**Hand-over after the visit: eight-channel automated dispenser**

The customer sells laboratory equipment from a catalogue to teaching labs and small test labs. They want a benchtop station that fills a 96-well plate from a reagent bottle by itself, eight wells at a time, without touching wells or liquid. They expect to sell 200 a year.

**Work**
- Plates to ANSI/SLAS: 127.76 x 85.48 mm, wells at 9 mm, up to 42 mm high, 0.5 kg when full.
- Vial racks of the same footprint at 12 and 15 mm pitch too, at least four vials at a time.
- Doses from 20 µl to 1 ml. A plate at 1 ml a well within 45 s.
- The labs' own Luer slip needles (ISO 80369-7), 50 mm long.
- Reagents change daily. Liquid may touch only what the user can flush or replace. One channel's worn part must be changed, and its dose corrected, without tools and without disturbing the others.
- Priming and flushing liquid goes through a 6 mm hose to a vessel under the bench.
- Set up and run on the station itself, without a computer.

**Place**
- Bench space 400 wide, 350 deep, 620 high, in mm, with everything that sticks out. One person carries it: 18 kg at most.
- Rooms up to 30 °C. Spills and wet wiping are normal and must not reach the electrics.
- Power from the customer's 24 V, 100 W adaptor, plug 5.5 x 2.5 mm. One switch within reach cuts every drive.

**Rough handling**
- A hand leans with 100 N on the front edge of the plate's seat, or on the front of the pump.
- The front end of the needle row is knocked sideways with 50 N.
- If a plate is put in wrongly, the needles may press on it with 20 N at most.

Processes and suppliers are open.

**Design reasoning**

## What the plate and the clock ask

Twelve columns at 9 mm and a place to prime need about 130 mm of travel between plate and needles. At 50 mm/s a column change takes 0.18 s, and dipping 15 mm and rising again takes 0.6 s. That is 9.4 s a plate, which leaves 35 s for twelve doses of 1 ml, so each channel must deliver at least 0.34 ml/s.

The worst static case is 100 N on the front edge of the plate's seat, far in front of any guide.

## Choosing how to meter, move and carry

| Question | Chosen | Alternative | Why it loses |
|---|---|---|---|
| Metering | Peristaltic pump, eight tubes in separate cartridges | Eight 5 ml syringes | 12 ml a channel means three fills a plate, and eight valves and seals get wet |
| Motion | Plate slides, needles only lift | Needles travel over a fixed plate | Eight filled tubes and the motor leads would flex over 130 mm |
| Carrying the drives | 8 mm aluminium upright | The 1.5 mm steel splash wall | The upright is 50 times stiffer in bending: (69 x 8³)/(210 x 1.5³) |
| Lift nut | Held to the slide by springs | Fixed to the slide | The screw drive can push with 100 N; 20 N is allowed |

The sliding plate costs width: a 163 mm tray with 136 mm of travel sweeps 299 mm. The housing has 347 mm inside, so it fits.

The pump stands left, the needles in the middle, and all drives sit behind a wall at mid-depth. The work area in front is 140 mm deep. Feet at y = ±110 lie outside the tray edge at y = -99.5, so a leaning hand does not tip the station.

## Pumping without wetting the pump

Six 6 mm rollers on a 24 mm circle press silicone tubes, 3 mm outside and 1 mm bore, against a 90° bed. At 60° spacing one roller is always on the bed.

- **Flow:** the bore holds 0.785 mm² x 2π x 15.25 = 75 µl a turn. The pinched lengths take part of that, so I count on about 60 µl. At 600 rpm that is 0.6 ml/s a channel. A 20 µl dose is about two roller pitches.
- **Jet:** the supplied needle's tip narrows to 0.6 mm, so the liquid leaves at 600/0.28 = 2.1 m/s.
- **Torque:** the NEMA 23 motor gives 0.95 N m at 600 rpm. The head should ask about 0.3 N m, an estimate still to be tested.
- **Roller bearings:** each should carry up to 50 N, or 75 N with every channel on its tightest setting, against a static rating of 135 N. These loads are estimates too.

Each cartridge hooks under a rod, swings down and snaps under a bar. Its pressure bed hangs on a moulded flexure 27.5 mm to the left of the rotor's axis. A wheel 52 mm from the flexure moves the bed by stepped flats, so a 0.08 mm step becomes 0.04 mm at the tube. Nine settings correct for tube wall and wear, channel by channel.

## A tray that bears a hand

The tray reaches through a low slot in the wall by a tongue, 36 x 7 mm. The tongue lies 28 mm deep on a shelf of the carrier bracket.

- **Tongue:** 100 N x 121 mm / (36 x 7²/6) = 41 MPa. The tray's 5 mm floor, counted only as wide, sees 100 x 89/(36 x 5²/6) = 59 MPa; 6061 bears about 275.
- **Screws:** the two M4 lie 12.5 and 22.5 mm behind the tipping edge. The rear one takes 12,100 x 22.5/(12.5² + 22.5²) = 410 N and yields at 3.9 kN.
- **Rail:** 100 x 112/12 = 930 N on each side of the 12 mm rail. The carriage is rated 3.72 kN, or 1.86 kN a side. The rail's M3 screws share 11,200/6 = 1,870 N; each yields at 2.3 kN.

A NEMA 17 motor and a 20-tooth pulley give 26 N at the belt. Accelerating about 1 kg, plate included, at 1 m/s² takes 1 N, plus friction.

## Needles that give way

A screw of 4 mm lead lifts the needles through 46 mm. At the top the tips stand 9.5 mm above a 42 mm plate; at the bottom they are 5.5 mm above its seat.

Two springs hold the nut to the saddle with 4 N each. With the stage's weight, the needles press with about 10 N before the nut leaves its seat. A comb passes the home switch with an edge every 2 mm; if an edge is late, the controller stops the motor within 3 mm. The springs add 2 x 0.46 x 3 = 3 N by then, so the push ends near 13 N.

If only the controller watched, its failure would let the nut meet its stop after 9 mm, and the full drive force could follow, on a hand too. So a counter on the main board checks the lift motor's steps against the comb without the controller. The first edge comes 4 mm below the top; the counter therefore cuts the motor off after 4.5 mm downward without an edge, where the push is 10 + 2 x 0.46 x 4.5 = 14 N.

The 50 N knock bends the arm's 3 mm half-lap. At its rear screw hole the stress is 50 x 89/(10 x 3²/6) = 300 MPa. Knocked the other way, the bar's half sees at most 50 x 81.5/(6.3 x 3²/6) = 430 MPa at its countersunk front hole. 6061 yields at about 275 MPa, so arm and bar are 7075, at about 500.

The bar has a seat at each end and, from 9 mm further in, one every 3 mm. They take eight needles at 9 mm, five at 12 or four at 15.

## Keeping liquid out of the back

Priming liquid falls into a trough on the tray. A pipe that rides with the carrier, a rolling hose and a rear elbow lead it out. From rim to outlet it falls 98 - 44 = 54 mm, so no waste pump is needed, provided the user's hose keeps falling. An internal bottle would collect about 150 ml in half a minute of flushing.

The wall's low slot must stay open for tongue and pipe. Its lip stands 5.5 mm above the deck and a hood juts out above it. A trap in the upright leads splashes to holes in the base, in front of the rail. A strip that travels with the arm shuts the needle slot.

The fan blows in at the rear and air leaves through side vents and slots in the base, so aerosol is not drawn in. At its free flow of 38 m³/h, 100 W would warm the air by 8 K.

## What 200 a year makes sensible

| Pieces | Material | Process and what it asks |
|---|---|---|
| White shell, blue liner | Steel DC01, 1.5 mm; drip hood 1 mm | Laser, bend or roll, weld, powder; a 1 mm seam gives two weldments room |
| Base plate | Steel DC01, 3 mm | Laser, bend, zinc |
| Rear cover, electronics panel | Aluminium 5052-H32 | Laser, bend |
| Upright, gussets, tray, carrier bracket, saddle, motor plate | Aluminium 6061-T6 | Milling in few set-ups; edge threads in a jig |
| Needle arm and bar | Aluminium 7075-T6 | Milling |
| Pump end plates | Acetal | Milling |
| Rotor shaft, discs, rollers, tie rods | Stainless steel 303 | Turning; shaft seats and rollers ground |
| Cartridges, trim wheels | Acetal | Injection moulding: 1,600 a year of each, with draft and thin springs |
| Needle holders | Acetal | Turning |
| Trough | Polypropylene | Milling |

Motors, rails, belt, bearings, tubes, needles, screen, pump driver and fan are bought.

## Leads, building and service

All motors and switches stand still, so no electric lead flexes. The tubes arch to z = 300, and that slack takes the needle stroke. Power runs through inlet, fuse and a latching side button before it reaches any drive.

1. Build the column on the bench: upright, rails, switches, slides, lift motor.
2. Set it on the base with gussets; add carrier drive, pump motor, ports and electronics.
3. Lower the white shell over it, then bring the blue liner in from the front. The liner draws the shell's sides into line before the shell is screwed down.
4. Fit drain, tray, needles and pump head, with their screws reached through the open back.
5. Add cartridges, lay their reagent tubes in the hook on the left side, the front one first, calibrate by weighing, close the rear cover.

The cover comes off by eight M3 screws and carries no leads.

## Check against the brief

| Target | Verdict |
|---|---|
| Plate, racks, Luer needles | Plate and needles met: nest 128.3 x 86 mm; eight, five or four needles. In a rack with centred rows at 12 mm, or five at 15 mm, they stand 1.5 mm off the vials' middle and need mouths over 4.6 mm; the customer must still give the vials' size |
| 20 µl to 1 ml, no contact | No contact: tips dip 5.5 mm into wells 41 mm deep, where 1 ml stands 20 mm high. Small doses to be tested, also with the labs' own needles, whose tips may not narrow |
| 1 ml plate in 45 s | 30 s calculated; flow to be tested with the bottle below the bench |
| Flushable or replaceable wetted parts | Met: tubes, nipples, holders, needles and the whole drain can be flushed |
| Channel changed and corrected without tools | Change met: the cartridge unsnaps by hand; how far the nine settings correct a dose is to be tested |
| Waste to a vessel below | Estimated 8 ml/s against the pump's 5; to be tested |
| Run without a computer | 7-inch touch screen and main board are fitted; the board's controller and cut-out parts aren't in the model yet, and the software is still to be written and tested |
| 400 x 350 x 620 mm | Met: 371 x 293 x 550 with tube hook, button, screw heads and drain barb. Led straight out to the left, the reagent tubes would take 156 mm, where 400 - 356 = 44 mm is free. So they run back along the left side in a hook 16 mm deep, and have 350 - 293 = 57 mm behind the station to turn down to a reagent bottle below the bench, as none fits beside it; the longer tubes cost flow |
| 18 kg | Estimated 15 kg; to be weighed |
| 0.5 kg plate | Met: 5 N on a tray reckoned for 100 N |
| 30 °C, spills | To be tested |
| 24 V, 100 W | To be tested at full pump speed |
| One switch | Met: the side button feeds every drive; it bears 5 A, and 100 W draws 4.2 A |
| 100 N on the tray | Tongue, screws and rail hold with the hand in line with the tongue; at the tray's corners to be tested |
| 100 N on the pump | To be tested; its front plate is acetal |
| 50 N on the needles | Arm holds; its joint to the saddle to be tested |
| 20 N on a wrong plate | 13 N calculated while the controller works, 14 N by the cut-out if it fails; to be tested |

Weak spots still open, to be mended before release:
- The controller and the lift motor's cut-out read the same comb through one switch. If its signal is lost, the needles stop; false edges would mislead both, and the full drive force could follow, on a hand too. The cut-out needs its own switch, which sees the nut leave its seat.
- Carrier and pump have no encoders, so lost steps go unseen. Both need one.
- The trough has no level sensor. A blocked drain shows only as a full trough, which then runs over on the deck. A sensor must stop the pump first.
- Several small plugs are alike, so a printed sleeve on each lead names its socket; a wrong plug still fits. Their sockets must differ in ways or key.

design.py (build123d, millimetres) builds the pieces and their assembly, and ends with product, the parts list, where each made piece names the folder of its shop programs. Its other words: bodies: what moves as one, the first standing still; joins: how the copies of a body hold; joints: a tree, each at 0 in the pose drawn; stops: copies that meet at the end of a range; couples: gears, screws, belts and cables; followers: pushed along until they touch; springs: their two ends; cables: drawn only; order: each copy with the way it comes from, and how far; show: about six seconds of the product at work; limbs: a latch, tab or flap that bends as part of its piece; carries: the load of its use; yearly: how many are made in a year; spec: the ratings, loads, sizes and flows of such a product; drives: what moves each axis; tools: tool points with their payload; unit: two parts of one bought reducer or screw. Part 1 of 4:

FILE: design.py
"""Eight-channel micro liquid dispensing station: a cartridge pump, a needle bar that lifts, and a plate carrier that slides."""

import math

from build123d import *


UP, DOWN, FRONT, REAR, LEFT, RIGHT = (0, 0, 1), (0, 0, -1), (0, -1, 0), (0, 1, 0), (-1, 0, 0), (1, 0, 0)
ABOVE, BELOW = (Align.CENTER, Align.CENTER, Align.MIN), (Align.CENTER, Align.CENTER, Align.MAX)
SIDES = (-1, 1)

# ---------------------------------------------------------------- standard holes
PITCH = {2.5: 0.45, 3: 0.5, 4: 0.7, 5: 0.8, 10: 1}  # M10 is the fine thread of the hose fittings
CLEAR = {2.5: 2.9, 3: 3.4, 4: 4.5, 5: 5.5}
WIDE_CLEAR = {2.5: 3.3, 4: 5.5}  # where a weldment meets the frame
COUNTERBORE = {3: 6, 4: 8}
CLINCH_HOLE = {2.5: 4.2, 3: 4.2, 4: 5.4, 5: 6.4}  # self-clinching nuts and standoffs
COUNTERSINK = {2.5: 4.5, 3: 6.72}  # a small head for sheet, and ISO 10642
CAP_HEAD = {3: (5.5, 3, 2.5), 4: (7, 4, 3), 5: (8.5, 5, 4)}  # ISO 4762: diameter, height, key
BUTTON_HEAD = {2.5: (4.7, 1.4, 1.5), 3: (5.7, 1.65, 2), 4: (7.6, 2.2, 2.5)}  # ISO 7380
WASHER = {3: (3.2, 7, 0.5), 4: (4.3, 9, 0.8), 5: (5.3, 10, 1)}  # ISO 7089
CLINCH_BODY = {2.5: (6.3, 1.5), 3: (6.3, 1.5), 4: (7.9, 2), 5: (8.7, 2)}
LEAD_IN = 0.5
GRIP, PLASTIC_GRIP = 0.02, 0.05  # how much a seat is reamed or bored under size to grip, or over size to slide
POINT_ANGLE = 118

# ---------------------------------------------------------------- housing
WIDTH, DEPTH, HEIGHT = 350, 280, 550
SHEET = 1.5
BEND_R = 1.5
EDGE_BREAK = 0.3  # the housing's blanks are too large to tumble, and are brushed after the laser; drawn where a hand meets them
SEAM = 1  # between the white shell and the blue liner: room for two weldments and their powder
CORNER_R = 28
LEAN = 30  # screen face, roof, seam and soffit
SIN, COS, TAN = math.sin(math.radians(LEAN)), math.cos(math.radians(LEAN)), math.tan(math.radians(LEAN))
MITRE = math.tan(math.radians(LEAN / 2))
FRONT_Y, BACK_Y, INNER_X = -DEPTH / 2, DEPTH / 2, WIDTH / 2 - SHEET
FOOT_H, FOOT_D, FOOT_TIP_D, FOOT_SEAT = 20, 27, 22, 5.6
FEET = [(sx * 145, sy * 110, FOOT_H) for sx in SIDES for sy in SIDES]
BAND_Z, DECK_Z = 67, 77
CHEEK_Y, SEAM_LOW_R, SEAM_HIGH_R, COVE_R, ROOF_R = 34, 30, 60, 30, 100
BROW_Y, BROW_Z, CREASE_Z, CAP_W = -93, 382, 410, 10.5 + SEAM
BACKING_W, BACKING_SHORT, BACKING_TAB, STRIP_W, SEAM_STRIP_L = 8, 18, 7, 14, 280  # what lies behind the seam
BACKING_LIP, BACKING_LIP_ANGLE, BACKING_LIP_Z = 9, 15, (110, 290)
FACE_L = (HEIGHT - CREASE_Z) / COS
KNEE_Z = HEIGHT - (BACK_Y - BROW_Y - FACE_L * SIN) * TAN
COVE_Z = BROW_Z + (BROW_Y + SHEET) * TAN
ROOF_END_Z = 400
HOOD = Location((0, BROW_Y, CREASE_Z), (-LEAN, 0, 0))  # y behind the screen face, z up along it
VENTS, VENT_PITCH, VENT_L, VENT_W, VENT_ANGLE, VENT_Y, VENT_TOP_Z = 48, 7.1, 11, 2.6, -50, 134.5, 401.5
BUTTON_AT, BUTTON_THREAD, BUTTON_COLLAR, BUTTON_D, BUTTON_PROUD, BUTTON_TAGS = (WIDTH / 2, 1, 453), 19, 21, 17.5, 5, 33
SIDE_SCREWS = [(5.5, 62), (38, 40)]  # y, z
BEZEL_W, BEZEL_H, BEZEL_R, BEZEL_T, BEZEL_UP = 197, 116, 10, 1, 85.5
VIEW_W, VIEW_H, VIEW_RISE = 150, 84, 2
GLASS_W, GLASS_H, SCREEN_POST = 165, 100, 6  # 7 inch panel
SCREEN_HOLES = [(sx * 90, sy * 42) for sx in SIDES for sy in SIDES]
LIGHT_L, LIGHT_W, LIGHT_Z, LIGHT_LIP = 120, 5, 44, 3
LIFT_SLOT_W, LIFT_SLOT_Z = 8, (151, 225)
CARRIER_SLOT_X, CARRIER_SLOT_Z, SLOT_R = (-140, 62), (82.5, 93.5), 3.5  # for the tray's tongue and the drain pipe
DRIP_T, DRIP_LEG, DRIP_LIP, DRIP_ANGLE, DRIP_Z, DRIP_OVER = 1, 5, 5, 30, 95, 2  # the hood over that slot
WALL_STUDS = [(sx * 150, z) for sx in SIDES for z in (165, 272)]
DECK_POSTS, DECK_POST_H, DECK_SCREW_ROOM = [(sx * 100, -94) for sx in SIDES], 8, 10
TAB_L, TAB_LEG, TAB_HOLE, TAB_Y = 24, 19, 10, (-80, 113)  # the shell's feet
TUBE_HOOK_W, TUBE_HOOK_H, TUBE_HOOK_L, TUBE_HOOK_AT, TUBE_LANE = 16, 40, 30, (-WIDTH / 2, 70, 22), 4.5  # the reagent tubes lie in it one above the other
COVER_FLANGE, COVER_LEAN, COVER_Z = 12, 5, (23.5, ROOF_END_Z - SEAM)
COVER_SCREW_X, COVER_SCREW_Z = (-156, -70, 70, 156), (50, 389)
STRIP_L, STRIP_Z = 330, (378, 404)
FAN_AT, FAN_S, FAN_T, FAN_HOLES, FAN_BORE, FAN_FLANGE = (0, 320), 60, 25, 50, 57, 4
FAN_TAB, FAN_SCREW_HEAD, FAN_SCREW_ROOM = 68, 7, 10
GRILLE_W, GRILLE_PITCH, GRILLE_SLOTS = 4, 6, 9

# ---------------------------------------------------------------- frame
BASE_T, BASE_GAP, BASE_FLANGE_Z, BASE_NOTCH_X, BASE_NOTCH_Z = 3, 1.5, 60, (-20, 58), 42  # the notch lets a driver at the carrier's screws
FLOOR_Z, FRAME_X, PORT_Y, PORT_Z = FOOT_H + BASE_T, INNER_X - 5.5, BACK_Y - SHEET, 44
INLET_X, FUSE_X, DRAIN_X, PORT_HOLE, DRAIN_HOLE, PORT_ROOM = 120, 90, -44, 12.2, 10.2, 18
AIR_SLOTS, AIR_PITCH, AIR_L, AIR_W, AIR_Y = 19, 12, 50, 5, 75
WEEP_HOLES, WEEP_D = [(x, -2.5) for x in (-140, -115, -85, -50, -15, 20, 55)], 6
TRAP_DEEP, TRAP_LOW, TONGUE_PLAY, ARM_PLAY = 3, 72, 1, 1.5
UPRIGHT_T, UPRIGHT_Z = 8, 300
DATUM_Y = SHEET + UPRIGHT_T  # the upright's rear face carries all three drives
UPRIGHT_SCREWS = [(x, SHEET + UPRIGHT_T / 2) for x in (-130, -70, 70, 130)]
UPRIGHT_DOWELS, DOWEL_SLOT = [(sx * 100, SHEET + UPRIGHT_T / 2) for sx in SIDES], (7, 4.15)  # the base has a hole for the first, a slot for the second
UPRIGHT_WINDOWS = [(-78, 152, 114, 46), (97, 215, 50, 110)]  # x, z, width, height
LEAD_HOLE_AT, LEAD_HOLE = (147, 42), 10
GUSSET_T, GUSSET_Y, GUSSET_Z, GUSSET_TOE, GUSSET_RIM = 10, 98, 278, 27, 18
GUSSET_X, GUSSET_SCREW_Y, GUSSET_SCREW_Z = FRAME_X - GUSSET_T / 2, (24, 84), (40, 150, 265)
HEAD_SINK, SMALL_HEAD_SINK, STUD_SINK = 4.4, 3.4, 2
BRACKET_L, BRACKET_Y, BRACKET_LIP, BRACKET_FOOT = 230, -85, 18, 20
BRACKET_SCREWS = [(x, BRACKET_Y + 13) for x in (-100, 0, 100)]
LAMP_HOLDER_L, LAMP_HOLDER_Y, LAMP_HOLDER_TOP, LAMP_HOLDER_FOOT = 134, -118, 54, 23
HATCH_L, HATCH_Y, HATCH_SCREWS = 138, (-129, -107), [(sx * 50, -101) for sx in SIDES]  # the light comes out downward
PANEL_X, PANEL_Z, PANEL_FLANGE = 160, (280, 385), 14
PANEL_SCREWS = [(x, 289) for x in (-135, -45, 65, 135)]
CLIP_X, CLIP_Z, CLIP_BORE, CLIP_REACH, CLIP_T = 134, (195, 235), 10, 8, 1.2  # reach: from a P-clip's bore to its screw

# ---------------------------------------------------------------- guides and motors
RAIL_W, RAIL_H, RAIL_PITCH, RAIL_SINK, RAIL_GROOVE = 12, 8, 25, 4.5, 1  # miniature rail 12
BLOCK_L, BLOCK_W, BLOCK_H, BLOCK_HOLES, BLOCK_STEEL, BLOCK_GAP, BLOCK_DEEP = 45.4, 27, 13, 20, 32.4, 3, 3.5  # its long carriage
RAIL_Y = DATUM_Y - RAIL_GROOVE
BLOCK_Y = RAIL_Y + BLOCK_H
SLIDE_T, SLIDE_SINK, SLIDE_GROOVE = 8, 3, 2  # carrier bracket and saddle
BUFFER_D, BUFFER_H, BUFFER_OFF, BUFFER_CORE = 8, 10, 11, 5
FLAG_W, FLAG_HOLES, FLAG_TAIL, FLAG_REACH, FLAG_LEG = 10, (0, 8), 4, 29.5, 17.5
SWITCH_HOLES, SWITCH_BASE, SWITCH_H, SWITCH_LEAD = 19, 3, 11, 3
NEMA17 = dict(side=42.3, holes=31, hole=3, deep=4.5, pilot=22, boss=2, front=8, rear=9, corner=4.5, room=0)
NEMA23 = dict(side=56.4, holes=47.14, hole=5.1, deep=5, pilot=38.1, boss=1.6, front=5, rear=14, corner=4, room=4.8)
CARRIER_MOTOR_L, LIFT_MOTOR_L, PUMP_MOTOR_L, MOTOR_OUTLET = 40, 34, 76, 4
CARRIER_SHAFT, PUMP_SHAFT, SHAFT_FLAT, SHAFT_FLAT_L = (5, 24), (8, 21), 0.5, 15  # diameter and length

# ---------------------------------------------------------------- plate carrier
CARRIER_RANGE = (-70, 66)
CARRIER_X, CARRIER_Z, CARRIER_W, CARRIER_RAIL_L = -25, 68, 36, 220
CARRIER_RAIL_X = CARRIER_X + sum(CARRIER_RANGE) / 2
CARRIER_LOW, CARRIER_TOP, BELT_SHELF, BELT_SHELF_T, BELT_REBATE = -14, 33, 10, 7, 0.5
BELT_PITCH, BELT_W, BELT_BACK, BELT_LAND, BELT_TOOTH, PULLEY_TEETH = 2, 6, 0.376, 0.254, 0.7, 20  # GT2
PULLEY_R = PULLEY_TEETH * BELT_PITCH / (2 * math.pi)
IDLER_X, BELT_CENTRES, BELT_Y, IDLER_W, PULLEY_HUB = -127, 240, 15, 9, 7
PULLEY_X, BELT_Z = IDLER_X + BELT_CENTRES, CARRIER_Z + CARRIER_TOP - BELT_REBATE + BELT_BACK + PULLEY_R
CLAMP_L, CLAMP_T, CLAMP_GROOVE_W, CLAMP_GROOVE_H, CLAMP_SCREW_X = 34, 3.5, 1.5, 0.9, 10
HAT_T, HAT_L, HAT_W, HAT_H, HAT_FOOT, HAT_SLOT = 2, 44, 52, 25, 19, 4
HAT_SCREWS = [(sx * 12, sz * 38) for sx in SIDES for sz in SIDES]
PLATE_L, PLATE_W, PLATE_H, WELL_PITCH, WELL_D, WELL_H, COLUMNS, CHANNELS = 127.76, 85.48, 42, 9, 8, 41, 12, 8  # ANSI/SLAS 1 and 4
PLATE_X, ROW_Y = 12.3, -54
NEST_L, NEST_W, NEST_R = 128.3, 86, 2  # for a plate to ANSI/SLAS 1
NEST_LEAD, NEST_LEAD_ANGLE = 3, 30  # the locators' chamfer catches a plate that comes 2 off
NEST_X, NEST_Y = (PLATE_X - NEST_L / 2, PLATE_X + NEST_L / 2), (ROW_Y - PLATE_W / 2, ROW_Y - PLATE_W / 2 + NEST_W)
TRAY_X, TRAY_Y, TRAY_Z, TRAY_FLOOR, TRAY_RIM, TRAY_R = (-84, 79), (-99.5, -8.5), 81, 5, 5, 2
SEAT_Z, TRAY_TOP = TRAY_Z + TRAY_FLOOR, TRAY_Z + TRAY_FLOOR + TRAY_RIM
FRONT_GAPS, END_GAP, REAR_GAP = [(-75, -56, 45), (-41, 66, 30)], (-89, -19, 30), (16, 66, 30)  # from, to, slope of the locators' ramps
# The tongue lies on a shelf of the carrier bracket, under two M4 in line: 100 N on the tray's front edge asks 410 N of the rear one, and the lap stays shut to 300 N.
TONGUE_T, TONGUE_R, TONGUE_LAP, TONGUE_SCREW_Y = 7, 5, 28, (12.5, 22.5)
TONGUE_Z, TONGUE_END = TRAY_TOP - TONGUE_T / 2, BLOCK_Y + TONGUE_LAP
TONGUE_SCREWS = [(CARRIER_X, BLOCK_Y + y) for y in TONGUE_SCREW_Y]
CARRIER_DEEP, TONGUE_SEAT, TONGUE_SHELF_T = TONGUE_LAP + 6, TRAY_TOP - TONGUE_T - CARRIER_Z, 10.5
TONGUE_DOWEL_X, TONGUE_DOWEL_SLOT = CARRIER_X + 10, (3.05, 5, 1.25)  # width, height, corner
SPRING_T, SPRING_H, SPRING_Y, SPRING_X, SPRING_ANGLE, SPRING_R = 0.5, 5, -5, (-3, 17), 18, 2
SPRING_PAD, SPRING_PAD_H, SPRING_FLARE, SPRING_FLARE_W, SPRING_PRESS = 9, 2.2, 8, 6, 1.4  # free, the pad stands 1.4 further in
SPRING_SCREWS = [(x, SEAT_Z + 2.8) for x in (2, 11)]
TROUGH_X, TROUGH_FRONT, TROUGH_W, TROUGH_TOP, TROUGH_WALL, TROUGH_R = -66.75, -96.5, 23.5, 98, 1.5, 4
TROUGH_L, TROUGH_H, TROUGH_PLAY, TROUGH_FALL, BASIN_R = 81, 13.5, 0.3, 1.5, 3
TROUGH_REAR = TROUGH_FRONT + TROUGH_L

# ---------------------------------------------------------------- waste
# One closed line falls 54 from the trough's rim to the rear outlet, and carries 8 ml/s against the pump's 5. If it is blocked, the trough fills in plain sight.
PIPE_D, PIPE_WALL, PIPE_BEND_R, PIPE_BEND_Y, PIPE_TAIL = 7, 0.5, 28, 48, 14
PIPE_X, PIPE_Z = TROUGH_X + 3.5, CARRIER_Z + TONGUE_SEAT + CLIP_T + PIPE_D / 2
SPOUT_BORE, SPOUT_L, SPOUT_GAP, SPOUT_NOTCH = 5, 6.5, 0.5, 12  # the spout plugs into a silicone sleeve on the pipe's nose
PIPE_NOSE = TROUGH_REAR + SPOUT_L + SPOUT_GAP
PIPE_END = (PIPE_X + PIPE_BEND_R + PIPE_TAIL, PIPE_BEND_Y + PIPE_BEND_R, PIPE_Z)
PIPE_CLIP_Y, LEDGE_Y, LEDGE_R = (29.5, 41.5), (2, 26), 5.5  # the ledge of the carrier bracket that carries the pipe
PIPE_SCREWS = [(PIPE_X + PIPE_D / 2 + CLIP_REACH, y) for y in PIPE_CLIP_Y]
HOSE_BORE, HOSE_D, HOSE_GRIP, HOSE_END_L, HOSE_CLIP_W, SLEEVE_L = 6, 9, 12, 14, 6, 13  # silicone hose 6 x 9
HOSE_LOOP_X = 17  # behind the carrier the hose rolls in a falling U of R33, which starts here and moves half as far as the carrier
DRAIN_BORE, BARB_D, OUTLET_THREAD, OUTLET_HEX, OUTLET_HEX_H, OUTLET_BARB, ELBOW_DEEP, ELBOW_REACH = 4.5, 7, 4, 14, 4, 10, 14, 8

# ---------------------------------------------------------------- needle stage
LIFT_RANGE = (-46, 0)  # at the lower buffer the tips stand 5.5 above the plate's seat
NEEDLE_X, BAR_Z, BAR_H, BAR_X, BAR_Y, BAR_R = -4, 215.5, 13, (-9, 3), (-94, -16), 6
NEEDLE_Y = [ROW_Y + (k - (CHANNELS - 1) / 2) * WELL_PITCH for k in range(CHANNELS)]
ARM_W, ARM_TIP_Y, LAP_Y, LAP_SCREW_Y = 6, -15.3, 1.2, (-10.5, -3)
ARM_SCREW_Z = (-3.5, 3.5)
JAW_GAP, JAW_T, JAW_Y = 0.4, 3.8, -90
JAW_SCREW_Y = (NEEDLE_Y[0] + WELL_PITCH / 2, NEEDLE_Y[-1] - WELL_PITCH / 2)
SEAT_STEP = 3  # sets the pitch: eight needles at 9, five at 12 or four at 15
SEAT_Y = [NEEDLE_Y[0], *[NEEDLE_Y[1] + y for y in range(0, (CHANNELS - 3) * WELL_PITCH + 1, SEAT_STEP)], NEEDLE_Y[-1]]
HOLDER_SHANK, HOLDER_COLLAR, HOLDER_STEM, HOLDER_BORE = 4, 6, 4.5, 1.5
HOLDER_UP, HOLDER_TOP_COLLAR, HOLDER_FLARE, HOLDER_LOW_COLLAR = 9, 0.8, 1.5, 2.5
NIPPLE_BARB, NIPPLE_L, NIPPLE_COLLAR = 1.6, 5, 0.6
LUER_TIP, LUER_MOUTH, LUER_TAPER, LUER_L = 3.97, 4.3, 0.06, 7.5  # the male cone's tip and the female's mouth, ISO 80369-7
HUB_L, HUB_GAP, CANNULA_L, CANNULA_D = 17, LUER_L - (LUER_MOUTH - LUER_TIP) / LUER_TAPER, 50, 1.6
CANNULA_WALL, JET_D, JET_L = 0.25, 0.6, 3  # the tip is drawn down, so that 20 microlitres leave as a jet
LIFT_X, LIFT_RAIL_L, LIFT_SCREW_Y, LIFT_LEAD, LIFT_SCREW_L = 22, 110, 46, 4, 100
LIFT_RAIL_Z = BAR_Z + sum(LIFT_RANGE) / 2
SADDLE_X, SADDLE_LOW, SHELF_Z, SHELF_W = (-30, 14), -14, (14.5, 21.5), 26
NUT_FLANGE, NUT_FLANGE_T, NUT_BARREL, NUT_L, NUT_STUB, NUT_HOLES = 22, 3.5, 10.2, 15, 1.5, 16
NUT_PATTERN = [p for s in SIDES for p in ((s * NUT_HOLES / 2, 0), (0, s * NUT_HOLES / 2))]  # two of the four are used
# Two springs of 4 N clamp the nut to the saddle, so the stage is driven down with 10 N before it gives way. A comb passes the home switch with an edge every 2:
# if one is late, the controller stops the motor, within 3 and at 13 N, and a counter on the main board does so without it, within 4.5 and at 14 N. After 9 the nut meets its stop, still wholly on the screw, and the lower buffer holds the drive.
GUIDE_L, NUT_SPRING_D, NUT_SPRING_WIRE, NUT_SPRING_COILS, NUT_SPRING_FREE = 30, 5, 0.5, 13, 28
COMB_T, COMB_HOLES, COMB_FLANGE, COMB_HOME, COMB_GAPS, COMB_GAP_DEEP = 1, (-4, 4), 6.5, 7, 12, 7.5  # one tooth to a turn of the screw, and a long one for home
GUIDE_SEAT = SHELF_Z[1] - GUIDE_L + WASHER[3][2]
NUT_SPRING_L, OVERRUN = SHELF_Z[0] - NUT_FLANGE_T - GUIDE_SEAT, SHELF_Z[0] + NUT_STUB - NUT_L - GUIDE_SEAT
LIFT_PLATE_Z, LIFT_PLATE_T, LIFT_PLATE_W, LIFT_PLATE_SCREW_X, MOTOR_SINK = 252, 8, 44, 8, 3.5
SLIT_W, SLIT_T, SLIT_ROOM, SLIT_OVER, SLIT_PLAY = 16, 1, 1.5, 3, 0.4  # the shutter behind the slot rides on the arm
SLIT_Z = (LIFT_SLOT_Z[0] - SLIT_OVER, LIFT_SLOT_Z[1] + SLIT_OVER - LIFT_RANGE[0])

# ---------------------------------------------------------------- pump: x and y as seen from the front, z out from the wall
PUMP_X, PUMP_Z = -90, 224
PUMP = Plane((PUMP_X, 0, PUMP_Z), x_dir=RIGHT, z_dir=FRONT).location
END_T, SPAN, ADAPTOR_T = 10, 68, 10
REAR_FACE = ADAPTOR_T + END_T
FRONT_FACE = REAR_FACE + SPAN
END_OUTLINE = [(-41.5, 26, 2), (-41.5, -34, 2), (7.5, -34, 1.5), (7.5, -25, 2), (27.5, -25, 2), (41.5, -9.5, 2), (41.5, 26, 2)]
FACE_OUTLINE = [(-39, 23.5), (-39, -31.5), (5, -31.5), (5, -21), (20.5, -21), (33, -5), (33, 4.5), (39, 4.5), (39, 23.5)]
FACE_RECESS, FACE_R, FACE_DENT, HUB_BOSS, HOLE_BOSS, END_BORE = 0.8, 1.3, (37.5, -3.5, 4, 5), 22, 8, 15  # the dent: x, y, width, height
STACK_HOLES, STACK_DEEP, STACK_PIN, STACK_PIN_D = [(-18, 0), (18, 0)], 3.5, (31, -12.5), 3
RODS, ROD_D = [(-31, -12.5), (0, -26)], 6  # the first is the rod that the cartridges hook under
ROD_STUD, ROD_RELIEF, ROD_RELIEF_D, ROD_THREAD, INSERT_D, INSERT_L = 6, 1.5, 3, 7, 5, 6
REAR_PLATE_SCREWS, REAR_PLATE_DOWELS = [(sx * 22, 17) for sx in SIDES], [(sx * 25, 3) for sx in SIDES]
LATCH_AT, LATCH_T, LATCH_H, LATCH_IN, LATCH_PIN, LATCH_HOLE = (37, -2.5), 4, 8, 7, 4, 3.1
BEARING_D, BEARING_OD, BEARING_W, BEARING_FLOAT = 10, 19, 5, 0.15  # 6800-2RS, stainless, on k5 seats
DISC_D, DISC_T, DISC_BORE, DISC_HUB, DISC_HUB_L, DISC_ROOM_D, DISC_ROOM = 36, 2.2, 12, 14.6, 4, 37, 3.7
KEY_D, KEY_L, KEY_IN, KEY_PLAY, KEY_SLOT = 2.5, 16, 1.8, 0.05, 3.4  # a cross pin sets each disc's seats in line with the other's
SHAFT_D, SHAFT_PRESS, SHAFT_END = 14, 0.03, FRONT_FACE + END_T - 0.5
SHAFT_SLOT = (3, 3)  # width, depth: drives a second head
TANG_Z, TANG_L, TANG_T, TANG_PLAY = -2.5, 8, 3, 0.3  # the play takes up the offset between motor and rotor
ROLLERS, ROLLER_CIRCLE, ROLLER_D, ROLLER_L = 6, 24, 6, SPAN + 0.6
JOURNAL_D, RACE_D, RACE_W, RACE_FLANGE_D, RACE_FLANGE_T = 5, 9, 3, 10.2, 0.6  # MF95-ZZ, stainless, C0 135 N: each bears up to 50 N, and 75 N with all eight wheels on their last click
RACE_SEAT, ROLLER_FLOAT = RACE_D + GRIP, 0.3  # the outer rings slide in both discs, and their flanges lie outside them, so nothing clamps a roller's bearings
ROLLER_AT = [(ROLLER_CIRCLE / 2 * math.sin(2 * math.pi * k / ROLLERS), ROLLER_CIRCLE / 2 * math.cos(2 * math.pi * k / ROLLERS)) for k in range(ROLLERS)]
PILOT_D, PILOT_PLAY, PILOT_L, COUPLING_ROOM = 30, 0.05, 3, 22
SEAL_D, SEAL_CORD, SEAL_GROOVE = 36, 1.5, (2.2, 1.2)  # O-ring 36 x 1.5, which keeps drips from the coupling
ADAPTOR_SCREWS = [(-35, 18), (35, 18), (-35, -26), (35, -4)]
SPACER_S, SPACER_T = 57, 18
COUPLING_D, COUPLING_L, COUPLING_Z, COUPLING_BORE, COUPLING_BORE_L, COUPLING_SLOT, COUPLING_SCREWS = 19, 26, 4, 8, 17, 7, (15, 21)
TUBE_D, TUBE_BORE, TUBE_GAP, TUBE_DEEP = 3, 1, 1.6, 4.5  # the working gap, on two stretched walls of 0.96
BED_GIVE = 0.3  # draft, play and load leave the bed so much further from the rollers; it is moulded that much into the tube
TUBE_H = 2.7  # the tube as fitted: stretched 9 % and pinched every 16, it rises only so far between two rollers; drawn so all along
STOPPER_D, STOPPER_X, STOPPER_GRIP = 5, (34, 40), 0.4  # 66 apart when free, so the tube is taut in its cartridge
TRACK_RIM, TRACK_RIM_T, TRACK_X = 0.5, 2, 17  # the rim in front of the tube
KEEPER_X, KEEPER_H, KEEPER_T, KEEPER_ROOM, SHUT_OFF = (18.5, 21.5), 2.2, 2, 0.6, 3  # the two lips behind it
BED_R, BED_ANGLE, TUBE_BEND = ROLLER_CIRCLE / 2 + ROLLER_D / 2 + TUBE_GAP - BED_GIVE, 45, 10
TUBE_R = BED_R + BED_GIVE - TUBE_H / 2
BED_SIN, BED_COS = math.sin(math.radians(BED_ANGLE)), math.cos(math.radians(BED_ANGLE))
TUBE_OUT = ((TUBE_R + TUBE_BEND) * BED_SIN, (TUBE_R + TUBE_BEND) * BED_COS - TUBE_BEND)  # where the tube runs level again
BED_LEVEL = TUBE_OUT[1] + TUBE_H / 2 - BED_GIVE
CARTRIDGE_PITCH, CARTRIDGE_T, WEB, RIM, DRAFT = SPAN / CHANNELS, 8.3, 2.8, 2, 0.6
CARTRIDGE_X, CARTRIDGE_TOP, WINDOW_X, WINDOW_TOP, BED_TOP, BED_X, FLEXURE_Y = 40, 52, 32, 34, 28, 23, (19, 20.8)
BED_CROWN, INDEX_X, INDEX_W, PIVOT_DENT = 2, 9.5, 3, (4.5, 0.3)
BARB, GRIP_RECESS, LEG_T, ROOT_R, MOULD_PLAY = 1.2, 1.5, 5.5, 1, 0.3
POCKET_R, LATCH_ROOT_R = 1.2, 0.5  # half the mean wall in the cored pockets, and what the latch bar's edge leaves room for
WHEEL_AT, WHEEL_R, WHEEL_T, PIVOT_D, LEVER_L, LEVER_W = (24.7, 40.5), 10, 5.2, 4, 21.3, 3.5
WHEEL_FLATS, WHEEL_STEP, WHEEL_STEP_ANGLE, WHEEL_RIM_R = range(-1, 8), 0.08, 18, 11  # nine flats set the working gap from 1.65 to 1.35, for walls of 1 to 0.85
PIVOT_PLAY, WHEEL_HUB, WHEEL_HUB_R, WHEEL_HOLLOW_R, WHEEL_WEB, TRIM_RANGE = 0.2, 3.8, 3, 8.5, 1.5, (-25, 132)
PAWL_X, PAWL_Y, PAWL_SLOT = (3.9, 6.2), (-4.8, 5.4), 0.8  # two tongues of the wheel's web press with 2 to 3 N each
NOTCH_R, NOTCH_ANGLE, NOTCH_W, NOTCH_L, NOTCH_H, NOTCH_FLANK, TOOTH_L = 6.5, 40, 1.3, 2.6, 0.6, 55, 1.6  # one notch to a flat: 3 to 4 N on the lever
DIAL_R, DIAL_SINK = (3.4, 8.6), 0.2  # the notched ring is sunk, so that only the teeth touch it
LEVER_GROOVE = (1.2, 0.8)  # width, depth
CARTRIDGE_Z = [FRONT_FACE - (CARTRIDGE_PITCH - CARTRIDGE_T) / 2 - k * CARTRIDGE_PITCH for k in range(CHANNELS)]

# ---------------------------------------------------------------- electrics
PCB_T, STANDOFF_L, BOARD_HOLE = 1.6, 8, 3.2
BOARD_L, BOARD_W, BOARD_R, BOARD_AT = 130, 80, 3, (82, 338)
BOARD_HOLES = [(sx * 60, sy * 35) for sx in SIDES for sy in SIDES]
BOARD = Plane((BOARD_AT[0], DATUM_Y + STANDOFF_L, BOARD_AT[1]), x_dir=LEFT, z_dir=REAR).location
XH, VH = dict(pitch=2.5, ends=4.9, deep=5.75, high=7), dict(pitch=3.96, ends=3.9, deep=8.5, high=9.4)  # JST families
SOCKETS = {  # family, ways, x, y on the main board
    "light": (XH, 2, -47, -33), "carrier motor": (XH, 4, -30, -33), "carrier switch": (XH, 3, -12, -33),
    "lift switch": (XH, 3, 12, -33), "lift motor": (XH, 4, 30, -33), "fan": (XH, 2, 47, -33),
    "supply": (VH, 2, -47, 32), "button": (VH, 3, -35, 32), "pump supply": (VH, 4, -1, 32),  # each has its own width and uses its outer ways only, so a wrong plug closes no circuit
    "screen": (XH, 4, 26, 33), "pump steps": (XH, 4, 45, 33),
}
PLUG_PROUD, VH_PIN_HOLE = 3, 1.7
LAMP_L, LAMP_W, LAMP_HOLES, LAMP_SOCKET, LAMPS, LAMP_PITCH = 130, 20, [(-60, 0), (60, 0)], (36, -5.5), 12, 9
LAMP = Plane((0, LAMP_HOLDER_Y + SHEET - STANDOFF_L, LIGHT_Z), x_dir=RIGHT, z_dir=FRONT).location
DRIVER_AT, DRIVER_L, DRIVER_W, DRIVER_H, DRIVER_HOLES, DRIVER_FOOT = (-82, 338), 118, 75.5, 34, 112, 3
DRIVER_PLUGS, DRIVER_PLUG_L, DRIVER_PLUG_Y = (-18, 16), 10, 20
INLET_TAGS, FUSE_TAGS = 18.5, 34

# ---------------------------------------------------------------- hole patterns that several pieces share


def square(pitch):
    return [(sx * pitch / 2, sy * pitch / 2) for sx in SIDES for sy in SIDES]


def rail_holes(length):
    count = int((length - 10) // RAIL_PITCH) + 1
    return [(k - (count - 1) / 2) * RAIL_PITCH for k in range(count)]


RAIL_SCREWS = [(CARRIER_RAIL_X + s, CARRIER_Z) for s in rail_holes(CARRIER_RAIL_L)] + [(LIFT_X, LIFT_RAIL_Z + s) for s in rail_holes(LIFT_RAIL_L)]
BUFFERS = [(CARRIER_X + end + s * (BLOCK_L + BUFFER_D) / 2, CARRIER_Z + BUFFER_OFF) for s, end in zip(SIDES, CARRIER_RANGE)]
BUFFERS += [(LIFT_X + BUFFER_OFF, BAR_Z + end + s * (BLOCK_L + BUFFER_D) / 2) for s, end in zip(SIDES, LIFT_RANGE)]
CARRIER_SWITCH = (CARRIER_X + CARRIER_RANGE[1] + SWITCH_LEAD, CARRIER_Z - FLAG_REACH)
LIFT_SWITCH = (LIFT_X + FLAG_REACH, BAR_Z + SWITCH_LEAD)
SWITCH_SCREWS = [(CARRIER_SWITCH[0], CARRIER_SWITCH[1] + s * SWITCH_HOLES / 2) for s in SIDES] + [(LIFT_SWITCH[0] + s * SWITCH_HOLES / 2, LIFT_SWITCH[1]) for s in SIDES]
CLIP_SCREWS = [(CLIP_X + CLIP_BORE / 2 + CLIP_REACH, z) for z in CLIP_Z]
GUSSET_SCREWS = [(s * GUSSET_X, z) for s in SIDES for z in GUSSET_SCREW_Z]
LIFT_PLATE_SCREWS = [(LIFT_X + s * LIFT_PLATE_SCREW_X, LIFT_PLATE_Z + LIFT_PLATE_T / 2) for s in SIDES]
BASE_SCREWS = UPRIGHT_SCREWS + [(s * GUSSET_X, y) for s in SIDES for y in GUSSET_SCREW_Y]
TAB_SCREWS = [(s * (INNER_X - TAB_HOLE), y) for s in SIDES for y in TAB_Y]
DRIVER_SCREWS = [(DRIVER_AT[0] + s * DRIVER_HOLES / 2, DRIVER_AT[1]) for s in SIDES]
BOARD_POSTS = [(BOARD_AT[0] - x, BOARD_AT[1] + y) for x, y in BOARD_HOLES]
FAN_SCREWS = [(FAN_AT[0] + x, FAN_AT[1] + z) for x, z in square(FAN_HOLES)]

# ---------------------------------------------------------------- features


def at(point, way=UP, across=None):
    """A place whose z points that way."""
    return Plane(point, x_dir=across, z_dir=way).location


def places(way, level, points):
    """Places on the face that looks that way at that level; a point gives the two other coordinates in order."""
    axis = [abs(v) for v in way].index(1)
    return [at((*p[:axis], level, *p[axis:]), way) for p in points]


def on(way, level, points):
    return Locations(*places(way, level, points))


def block(x, y, z, mode=Mode.ADD):
    with Locations((sum(x) / 2, sum(y) / 2, sum(z) / 2)):
        Box(x[1] - x[0], y[1] - y[0], z[1] - z[0], mode=mode)


def bore(d, depth):
    Cylinder(d / 2, depth, align=BELOW, mode=Mode.SUBTRACT)


def lead_in(d, size=LEAD_IN):
    Cone(d / 2, d / 2 + size, size, align=BELOW, mode=Mode.SUBTRACT)


def drilled(d, depth):
    bore(d, depth)
    with Locations((0, 0, -depth)):
        Cone(0, d / 2, d / 2 / math.tan(math.radians(POINT_ANGLE / 2)), align=BELOW, mode=Mode.SUBTRACT)


def tap_drill_depth(m, depth):
    return depth + 1.6 * PITCH[m]


def tapped(m, depth):
    drilled(m - PITCH[m], tap_drill_depth(m, depth))
    bore(m, depth)


def dowel_hole(d, depth):
    drilled(round(d - 0.2, 1), depth + 0.6)
    bore(d, depth)
    lead_in(d, 0.3)


def counterbored(m, sink, depth):
    bore(CLEAR[m], depth)
    bore(COUNTERBORE[m], sink)


def countersunk(m, depth):
    bore(CLEAR[m], depth)
    lead_in(CLEAR[m], (COUNTERSINK[m] - CLEAR[m]) / 2)


def outline(points):
    """A polygon; a third number rounds that corner."""
    with BuildSketch() as sketch:
        Polygon(*[p[:2] for p in points], align=None)
        for p in points:
            if len(p) > 2 and p[2]:
                fillet(sketch.vertices().sort_by_distance((*p[:2], 0))[0], p[2])
    return sketch.sketch


def bent(path, thickness=SHEET):
    """The section of a bent sheet that lies to the left of the path; a third number is the bend's inside radius."""
    ways = [(Vector(b[:2]) - Vector(a[:2])).normalized() for a, b in zip(path, path[1:])]
    lefts = [Vector(-w.Y, w.X) for w in ways]
    near, far = [], []
    for p, a, b in zip(path, lefts[:1] + lefts, lefts + lefts[-1:]):
        q = Vector(p[:2]) + (a + b) * (thickness / (1 + a.dot(b)))
        radii = (0, 0) if len(p) == 2 else (p[2] + thickness, p[2]) if a.cross(b).Z > 0 else (p[2], p[2] + thickness)
        near.append((*p[:2], radii[0]))
        far.append((q.X, q.Y, radii[1]))
    return outline(near + far[::-1])


def turned(profile):
    """A half section of (diameter, z), ready to revolve about z."""
    return Plane.XZ * outline([(d / 2, z) for d, z in profile])


def drafted(sketch, z, depth, mode=Mode.ADD, draft=DRAFT):
    """A moulded wall or pocket that narrows from z over depth."""
    for face in (Pos(0, 0, z) * sketch).faces():
        extrude(face if depth > 0 else -face, amount=abs(depth), taper=draft, mode=mode)


def cored(sketch, z, depth, radius):
    """A moulded pocket that narrows upward from z, with all its inside corners rounded."""
    with BuildPart(mode=Mode.PRIVATE) as core:
        drafted(sketch, z, depth)
        fillet([edge for edge in core.edges() if edge.center().Z > z + radius], radius)
    add(core.part, mode=Mode.SUBTRACT)


def basin(x, y, radius, floor, fall, landing):
    """A pocket under z = 0 whose floor is level from the low x over landing, and then rises by fall."""
    with BuildPart(mode=Mode.PRIVATE) as room:
        extrude(Plane.XZ * outline([(x[0], 0), (x[0], floor), (x[0] + landing, floor), (x[1], floor + fall), (x[1], 0)]), amount=max(map(abs, y)), both=True)
        extrude(rounded(x, y, radius), amount=floor, mode=Mode.INTERSECT)
    return room.part


def rounded(x, y, radius):
    """A rectangle that fills these limits."""
    return outline([(x[0], y[0], radius), (x[1], y[0], radius), (x[1], y[1], radius), (x[0], y[1], radius)])


def on_face(up, behind=0):
    """y and z of a point that lies so far up the screen face from the crease, and so far behind it."""
    return BROW_Y + up * SIN + behind * COS, CREASE_Z + up * COS - behind * SIN


def front_plan(inset):
    """The housing's front with its two round corners, as far back as they reach."""
    with BuildSketch() as plan:
        with Locations((0, 2 * CORNER_R)):
            RectangleRounded(WIDTH - 2 * inset, 4 * CORNER_R - 2 * inset, CORNER_R - inset)
        Rectangle(WIDTH, CORNER_R, align=(Align.CENTER, Align.MIN), mode=Mode.INTERSECT)
    return plan.sketch


def wrap():
    with BuildSketch() as section:
        add(front_plan(0))
        add(front_plan(SHEET), mode=Mode.SUBTRACT)
    return section.sketch


def mitred_wrap(low, high, edge):
    """A rolled strip between two slanted planes, with edges square to the sheet."""
    with BuildPart() as former:
        extrude(front_plan(SHEET), amount=4 * CORNER_R, both=True)
        split(bisect_by=low, keep=Keep.TOP)
        split(bisect_by=high, keep=Keep.BOTTOM)
    skin = [f for f in former.faces() if abs(f.normal_at().Z) < 0.01 and f.normal_at().Y < 0]
    with BuildPart() as strip:
        thicken(skin, SHEET)
        break_wrap(strip, edge)
    return strip.part


def round_corners(edge, way, stretch=1):
    """Trims a sheet's front edge to lie inside the rolled corners; it starts at edge (y, z) and runs back that way."""
    r = CORNER_R - SHEET
    plane = Plane((0, *edge), x_dir=RIGHT, z_dir=Vector(RIGHT).cross(Vector(0, *way)))
    with BuildSketch() as scrap:
        with Locations(*[(s * (INNER_X - r / 2 + 0.5), r * stretch / 2 - 0.5) for s in SIDES]):
            Rectangle(r + 1, r * stretch + 1)
        with Locations(*[(s * (INNER_X - r), r * stretch) for s in SIDES]):
            Circle(r, mode=Mode.SUBTRACT) if stretch == 1 else Ellipse(r, r * stretch, mode=Mode.SUBTRACT)
    extrude(plane * scrap.sketch, amount=2 * SHEET, both=True, mode=Mode.SUBTRACT)


def border(faces):
    """The edges where a skin of these faces ends."""
    edges = [edge for face in faces for edge in face.outer_wire().edges()]
    return [edge for edge in edges if edges.count(edge) == 1]


def slot_edges(face, *open_holes):
    """The edges of its slots, and of the holes of these diameters; seats for screws and nuts stay square."""
    return [edge for wire in face.inner_wires() for edge in wire.edges() if not edge.is_closed or round(2 * edge.radius, 2) in open_holes]


def break_edges(edges, size, butt_welds=()):
    """Edges that lie in the plane of a butt weld stay square, and so do all at size 0, which gives the piece as it is cut."""
    if size:
        chamfer([edge for edge in edges if all(abs(weld.to_local_coords(edge @ 0.5).Z) > size for weld in butt_welds)], size)


def break_wrap(strip, size):
    """Breaks the outer edges of a rolled strip, whose ends are welded."""
    skin = [f for f in strip.faces() if abs(f.normal_at().Z) < 0.01 and f.normal_at().Y < 0 and f.area > CORNER_R]
    break_edges(border(skin), size, [Plane.XZ.offset(-CORNER_R)])


def slot_face(x, z):
    """A round-ended slot that fills these limits, in the plane of the wall."""
    wide, high = x[1] - x[0], z[1] - z[0]
    with BuildSketch() as slot:
        with Locations((sum(x) / 2, sum(z) / 2)):
            SlotOverall(max(wide, high), min(wide, high), rotation=90 * (high > wide))
    return Plane.XZ * slot.sketch


# ---------------------------------------------------------------- white shell


def side_panel(hand, edge):
    seam = on_face(CAP_W, CORNER_R)
    with BuildPart() as side:
        with BuildSketch():
            add(outline([(FRONT_Y + CORNER_R, FOOT_H), (BACK_Y, FOOT_H), (BACK_Y, KNEE_Z, ROOF_R), on_face(FACE_L, CORNER_R), seam,
                         (CHEEK_Y, seam[1] - (CHEEK_Y - seam[0]) * TAN, SEAM_HIGH_R), (CHEEK_Y, BAND_Z, SEAM_LOW_R), (FRONT_Y + CORNER_R, BAND_Z)]))
            with Locations(*[(VENT_Y, VENT_TOP_Z - k * VENT_PITCH) for k in range(VENTS)]):
                SlotOverall(VENT_L, VENT_W, rotation=VENT_ANGLE, mode=Mode.SUBTRACT)
            with Locations(*SIDE_SCREWS):
                Circle(WIDE_CLEAR[2.5] / 2, mode=Mode.SUBTRACT)
            if hand == RIGHT:
                with Locations(BUTTON_AT[1:]):
                    Circle(BUTTON_THREAD / 2 + 0.1, mode=Mode.SUBTRACT)
        extrude(amount=SHEET)
        skins = side.faces().filter_by(Axis.Z).sort_by(Axis((0, 0, 0), UP if hand == RIGHT else DOWN))
        break_edges(border(skins) + slot_edges(skins[-1]), edge, [Plane.YZ.offset(FRONT_Y + CORNER_R), Plane((*seam, 0), z_dir=(COS, -SIN, 0))])
    return side.part


def make_right_side(edge=EDGE_BREAK):
    return side_panel(RIGHT, edge)


def make_left_side(edge=EDGE_BREAK):
    return side_panel(LEFT, edge)


def make_screen_panel(edge=EDGE_BREAK):
    with BuildPart() as panel:
        extrude(Pos(0, 0, CAP_W) * wrap(), amount=FACE_L - CAP_W)
        break_wrap(panel, edge)
        with BuildSketch(Plane.XZ):
            with Locations((0, BEZEL_UP)):
                RectangleRounded(GLASS_W + 2, GLASS_H + 2, 2)
        extrude(amount=-SHEET, mode=Mode.SUBTRACT)
        with on(FRONT, 0, [(x, BEZEL_UP + up) for x, up in SCREEN_HOLES]):
            countersunk(2.5, SHEET)  # under the bezel
    return panel.part


def make_roof(edge=EDGE_BREAK):
    front = on_face(FACE_L, SHEET)
    with BuildPart() as roof:
        extrude(Plane.YZ * bent([(BACK_Y, ROOF_END_Z), (BACK_Y, KNEE_Z, ROOF_R - SHEET), front]), amount=INNER_X, both=True)
        round_corners(front, (COS, -SIN))
        break_edges(roof.edges().filter_by(Axis.X).group_by(Axis.Z)[0], edge)
    return roof.part


def make_front_band(edge=EDGE_BREAK):
    with BuildPart() as band:
        extrude(wrap(), amount=BAND_Z - FOOT_H)
        z = LIGHT_Z - FOOT_H
        extrude(slot_face((-LIGHT_L / 2, LIGHT_L / 2), (z - LIGHT_W / 2, z + LIGHT_W / 2)), amount=-SHEET, mode=Mode.SUBTRACT)
        levels = band.faces().sort_by(Axis.Z)
        break_edges(border([levels[0], levels[-1]]) + slot_edges(band.faces().sort_by(Axis.Y)[0]), edge, [Plane.XZ.offset(-CORNER_R)])
    return band.part


def make_shell_foot():
    with BuildPart() as foot:
        extrude(Plane.XZ * bent([(-TAB_LEG, 0), (0, 0, BEND_R), (0, TAB_LEG)]), amount=TAB_L / 2, both=True)
        with on(UP, SHEET, [(-TAB_HOLE, 0)]):
            bore(CLINCH_HOLE[4], SHEET)
    return foot.part


def make_tube_hook():  # leads the reagent tubes back along the left side; open at the top
    with BuildPart() as hook:
        path = [(-TUBE_HOOK_W, TUBE_HOOK_H), (-TUBE_HOOK_W, 0, BEND_R), (0, 0, BEND_R), (0, TUBE_HOOK_H / 2)]
        extrude(Plane.XZ * bent(path), amount=TUBE_HOOK_L / 2, both=True)
    return hook.part


def make_cover_strip():  # its tab carries the fan, so that the rear cover comes off bare
    with BuildPart() as strip:
        with BuildSketch():
            with Locations((0, sum(STRIP_Z) / 2 - COVER_SCREW_Z[1])):
                RectangleRounded(STRIP_L, STRIP_Z[1] - STRIP_Z[0], 2)
            add(rounded((FAN_AT[0] - FAN_TAB / 2, FAN_AT[0] + FAN_TAB / 2), (FAN_AT[1] - FAN_TAB / 2 - COVER_SCREW_Z[1], 0), 4))
            for d, points in ((CLINCH_HOLE[3], [(x, COVER_SCREW_Z[1]) for x in COVER_SCREW_X]), (FAN_BORE, [FAN_AT]), (CLEAR[5], FAN_SCREWS)):
                with Locations(*[(x, z - COVER_SCREW_Z[1]) for x, z in points]):
                    Circle(d / 2, mode=Mode.SUBTRACT)
        extrude(amount=SHEET)
    return strip.part


def make_seam_strip():  # stands behind the seam, on the front band and on the screen panel
    with BuildPart() as strip:
        with BuildSketch():
            RectangleRounded(SEAM_STRIP_L, STRIP_W, 2)
        extrude(amount=SHEET)
    return strip.part


def make_bezel():
    with BuildPart() as bezel:
        with BuildSketch():
            RectangleRounded(BEZEL_W, BEZEL_H, BEZEL_R)
            with Locations((0, VIEW_RISE)):
                RectangleRounded(VIEW_W, VIEW_H, 0.5, mode=Mode.SUBTRACT)
        extrude(amount=BEZEL_T)
    return bezel.part


def make_diffuser():
    with BuildPart() as diffuser:
        with BuildSketch():
            SlotOverall(LIGHT_L + 2 * LIGHT_LIP, LIGHT_W + 2 * LIGHT_LIP)
        extrude(amount=-SHEET)
        with BuildSketch():
            SlotOverall(LIGHT_L - 0.3, LIGHT_W - 0.3)
        extrude(amount=SHEET)
    return diffuser.part

def make_rear_cover(edge=EDGE_BREAK):  # its flanges lean in behind the vents, as splash baffles that let the air by
    with BuildPart() as cover:
        tip = INNER_X - COVER_LEAN
        path = [(tip, BACK_Y - COVER_FLANGE), (INNER_X, BACK_Y, BEND_R), (-INNER_X, BACK_Y, BEND_R), (-tip, BACK_Y - COVER_FLANGE)]
        extrude(Pos(0, 0, COVER_Z[0]) * bent(path), amount=COVER_Z[1] - COVER_Z[0])
        with BuildSketch(Plane.XZ.offset(-BACK_Y)):
            with Locations(*[(x, z) for x in COVER_SCREW_X for z in COVER_SCREW_Z]):
                Circle(CLEAR[3] / 2 + 0.2)
            with Locations(*[(x, PORT_Z) for x in (INLET_X, FUSE_X, DRAIN_X)]):
                Circle(PORT_ROOM / 2)
            with Locations(*FAN_SCREWS):
                Circle(FAN_SCREW_ROOM / 2)
            for k in range(GRILLE_SLOTS):
                rise = (k - (GRILLE_SLOTS - 1) / 2) * GRILLE_PITCH
                with Locations((FAN_AT[0], FAN_AT[1] + rise)):
                    SlotOverall(round(2 * math.sqrt((FAN_BORE / 2) ** 2 - rise**2)), GRILLE_W)
        extrude(amount=SHEET, mode=Mode.SUBTRACT)
        skin = cover.faces().filter_by(Axis.Y).sort_by(Axis.Y)[-1]
        break_edges([*skin.outer_wire().edges().filter_by(Axis.X), *slot_edges(skin, PORT_ROOM, FAN_SCREW_ROOM)], edge)
    return cover.part


# ---------------------------------------------------------------- blue liner


def make_wall():
    soffit, deck = (BROW_Y + SHEET, BROW_Z), (FRONT_Y + SHEET, DECK_Z)
    with BuildPart() as wall:
        extrude(Plane.YZ * bent([soffit, (0, COVE_Z, COVE_R), (0, DECK_Z, BEND_R), deck]), amount=INNER_X, both=True)
        round_corners(deck, (1, 0))
        round_corners(soffit, (COS, -SIN), stretch=1 / COS)
        extrude(slot_face((-LIFT_SLOT_W / 2, LIFT_SLOT_W / 2), LIFT_SLOT_Z), amount=-SHEET, mode=Mode.SUBTRACT)
        extrude(Plane.XZ * rounded(CARRIER_SLOT_X, CARRIER_SLOT_Z, SLOT_R), amount=-SHEET, mode=Mode.SUBTRACT)
        with on(FRONT, 0, [(PUMP_X, PUMP_Z)]):
            bore(PILOT_D + 2, SHEET)
        with on(FRONT, 0, [(PUMP_X + x, PUMP_Z + y) for x, y in ADAPTOR_SCREWS]):
            bore(CLEAR[5], SHEET)
    return wall.part


def make_cheek(edge=EDGE_BREAK):
    seam, y, z = on_face(CAP_W - SEAM, CORNER_R), CHEEK_Y - SEAM, BAND_Z + SEAM
    brow = BROW_Y + CORNER_R
    with BuildPart() as cheek:
        extrude(outline([(FRONT_Y + CORNER_R, z), (y, z, SEAM_LOW_R - SEAM), (y, seam[1] - (y - seam[0]) * TAN, SEAM_HIGH_R - SEAM), seam,
                         (brow, CREASE_Z - CORNER_R * MITRE), (brow, COVE_Z - brow * TAN), (0, COVE_Z, COVE_R), (0, DECK_Z, BEND_R), (FRONT_Y + CORNER_R, DECK_Z)]), amount=SHEET)
        break_edges(border(cheek.faces().filter_by(Axis.Z)), edge, [Plane.YZ.offset(FRONT_Y + CORNER_R), Plane.YZ.offset(brow), Plane((*seam, 0), z_dir=(COS, -SIN, 0))])
    return cheek.part


def make_right_backing():  # welded inside the cheek, it reaches behind the side's edge; its lip leads that edge in
    seam, w, start = on_face(CAP_W, CORNER_R), BACKING_W, FRONT_Y + CORNER_R + BACKING_SHORT
    knee, end = seam[1] - (CHEEK_Y - seam[0]) * TAN, (seam[0] + BACKING_SHORT * COS, seam[1] - BACKING_SHORT * SIN)
    tab_y, tab_z = SIDE_SCREWS[1]
    lean = math.radians(BACKING_LIP_ANGLE)
    with BuildPart() as backing:
        with BuildSketch():
            add(outline([(start, BAND_Z), (start + w / TAN, BAND_Z - w), (-w, BAND_Z - w, 8), (tab_y - BACKING_TAB, tab_z - BACKING_TAB, 4), (tab_y + BACKING_TAB, tab_z - BACKING_TAB, 4),
                         (tab_y + BACKING_TAB, BAND_Z), (CHEEK_Y + w, BAND_Z + w), (CHEEK_Y + w, knee + w * TAN, SEAM_HIGH_R + w), (end[0] + w * SIN, end[1] + w * COS, 2), (end[0] - w * SIN, end[1] - w * COS, 2),
                         (CHEEK_Y - w, knee - w * TAN, SEAM_HIGH_R - w), (CHEEK_Y - w, BAND_Z + w, SEAM_LOW_R - w), (start, BAND_Z + w, 2)]))
            with Locations(*SIDE_SCREWS):
                Circle(CLINCH_HOLE[2.5] / 2, mode=Mode.SUBTRACT)
        extrude(amount=-SHEET)
        root = CHEEK_Y + w + 2 * SHEET
        lip = bent([(root + BACKING_LIP * math.cos(lean), -BACKING_LIP * math.sin(lean)), (root, 0, BEND_R), (CHEEK_Y, 0)])
        extrude(Plane.XZ.offset(-BACKING_LIP_Z[1]) * lip, amount=BACKING_LIP_Z[1] - BACKING_LIP_Z[0], dir=FRONT)
    return backing.part


def make_left_backing():
    with BuildPart() as backing:
        add(make_right_backing())
        mirror(about=Plane.XY, mode=Mode.REPLACE)
    return backing.part


def make_drip_hood():  # sheds what runs down the wall in front of the carrier's slot
    lean = math.radians(DRIP_ANGLE)
    knee = DRIP_LIP * math.cos(lean)
    with BuildPart() as hood:
        path = [(-DRIP_LIP * math.sin(lean), 0), (0, knee, DRIP_T), (0, knee + DRIP_LEG)]
        extrude(Plane.YZ * bent(path, DRIP_T), amount=(CARRIER_SLOT_X[1] - CARRIER_SLOT_X[0]) / 2 + DRIP_OVER, both=True)
    return hood.part


def make_deck_rim(edge=EDGE_BREAK):
    with BuildPart() as rim:
        extrude(wrap(), amount=DECK_Z - BAND_Z - SEAM)
        break_wrap(rim, edge)
    return rim.part


def make_brow(edge=EDGE_BREAK):
    return mitred_wrap(Plane((0, SHEET, BROW_Z - CREASE_Z), z_dir=(0, TAN, 1)), Plane((0, 0, 0), z_dir=(0, MITRE, 1)), edge)


def make_brow_cap(edge=EDGE_BREAK):
    return mitred_wrap(Plane((0, 0, 0), z_dir=(0, -MITRE, 1)), Plane.XY.offset(CAP_W - SEAM), edge)


def make_slit_strip():  # the arm carries it up and down by its window, so that it always shuts the slot
    with BuildPart() as strip:
        with BuildSketch():
            add(rounded((-SLIT_W / 2, SLIT_W / 2), [z - BAR_Z for z in SLIT_Z], 4))
            Rectangle(ARM_W + SLIT_PLAY, BAR_H + SLIT_PLAY, mode=Mode.SUBTRACT)
        extrude(amount=SLIT_T)
    return strip.part


# ---------------------------------------------------------------- frame


def make_base_plate(edge=EDGE_BREAK):
    half, front, r = INNER_X - BASE_GAP, FRONT_Y + SHEET + BASE_GAP, CORNER_R - SHEET - BASE_GAP
    shoulder = PORT_Y - 2 * BASE_T - 2
    with BuildPart() as base:
        extrude(Pos(0, 0, FOOT_H) * outline([(-half, front, r), (half, front, r), (half, shoulder, 2), (-half, shoulder, 2)]), amount=BASE_T)
        extrude(Plane.YZ * bent([(shoulder, FOOT_H), (PORT_Y, FOOT_H, BASE_T), (PORT_Y, BASE_FLANGE_Z)], BASE_T), amount=STRIP_L / 2, both=True)
        extrude(Plane.XZ.offset(-PORT_Y) * rounded(BASE_NOTCH_X, (BASE_NOTCH_Z, 2 * BASE_FLANGE_Z), 4), amount=BASE_T, mode=Mode.SUBTRACT)
        with BuildSketch(Plane.XY.offset(FOOT_H)):
            for d, points in ((CLINCH_HOLE[5], [p[:2] for p in FEET]), (CLEAR[4], BASE_SCREWS), (WIDE_CLEAR[4], TAB_SCREWS), (4 + GRIP, UPRIGHT_DOWELS[:1]),
                              (3, BRACKET_SCREWS + HATCH_SCREWS), (DECK_SCREW_ROOM, DECK_POSTS), (WEEP_D, WEEP_HOLES)):
                with Locations(*points):
                    Circle(d / 2)
            with Locations(UPRIGHT_DOWELS[1]):
                SlotOverall(*DOWEL_SLOT)
            with Locations((0, AIR_Y)), GridLocations(AIR_PITCH, 1, AIR_SLOTS, 1):
                SlotOverall(AIR_L, AIR_W, rotation=90)
            with Locations((0, sum(HATCH_Y) / 2)):
                RectangleRounded(HATCH_L, HATCH_Y[1] - HATCH_Y[0], 2)
        extrude(amount=BASE_T, mode=Mode.SUBTRACT)
        for d, points in ((3, [(x, COVER_SCREW_Z[0]) for x in COVER_SCREW_X]), (PORT_HOLE, [(INLET_X, PORT_Z), (FUSE_X, PORT_Z)]), (DRAIN_HOLE, [(DRAIN_X, PORT_Z)])):
            with on(REAR, PORT_Y, points):
                bore(d, BASE_T)
        skin = base.faces().filter_by(Axis.Z).sort_by(Axis.Z)[0]
        break_edges([*skin.outer_wire().edges().filter_by_position(Axis.Y, FRONT_Y, shoulder), *slot_edges(skin, WEEP_D, DECK_SCREW_ROOM)], edge)
    return base.part
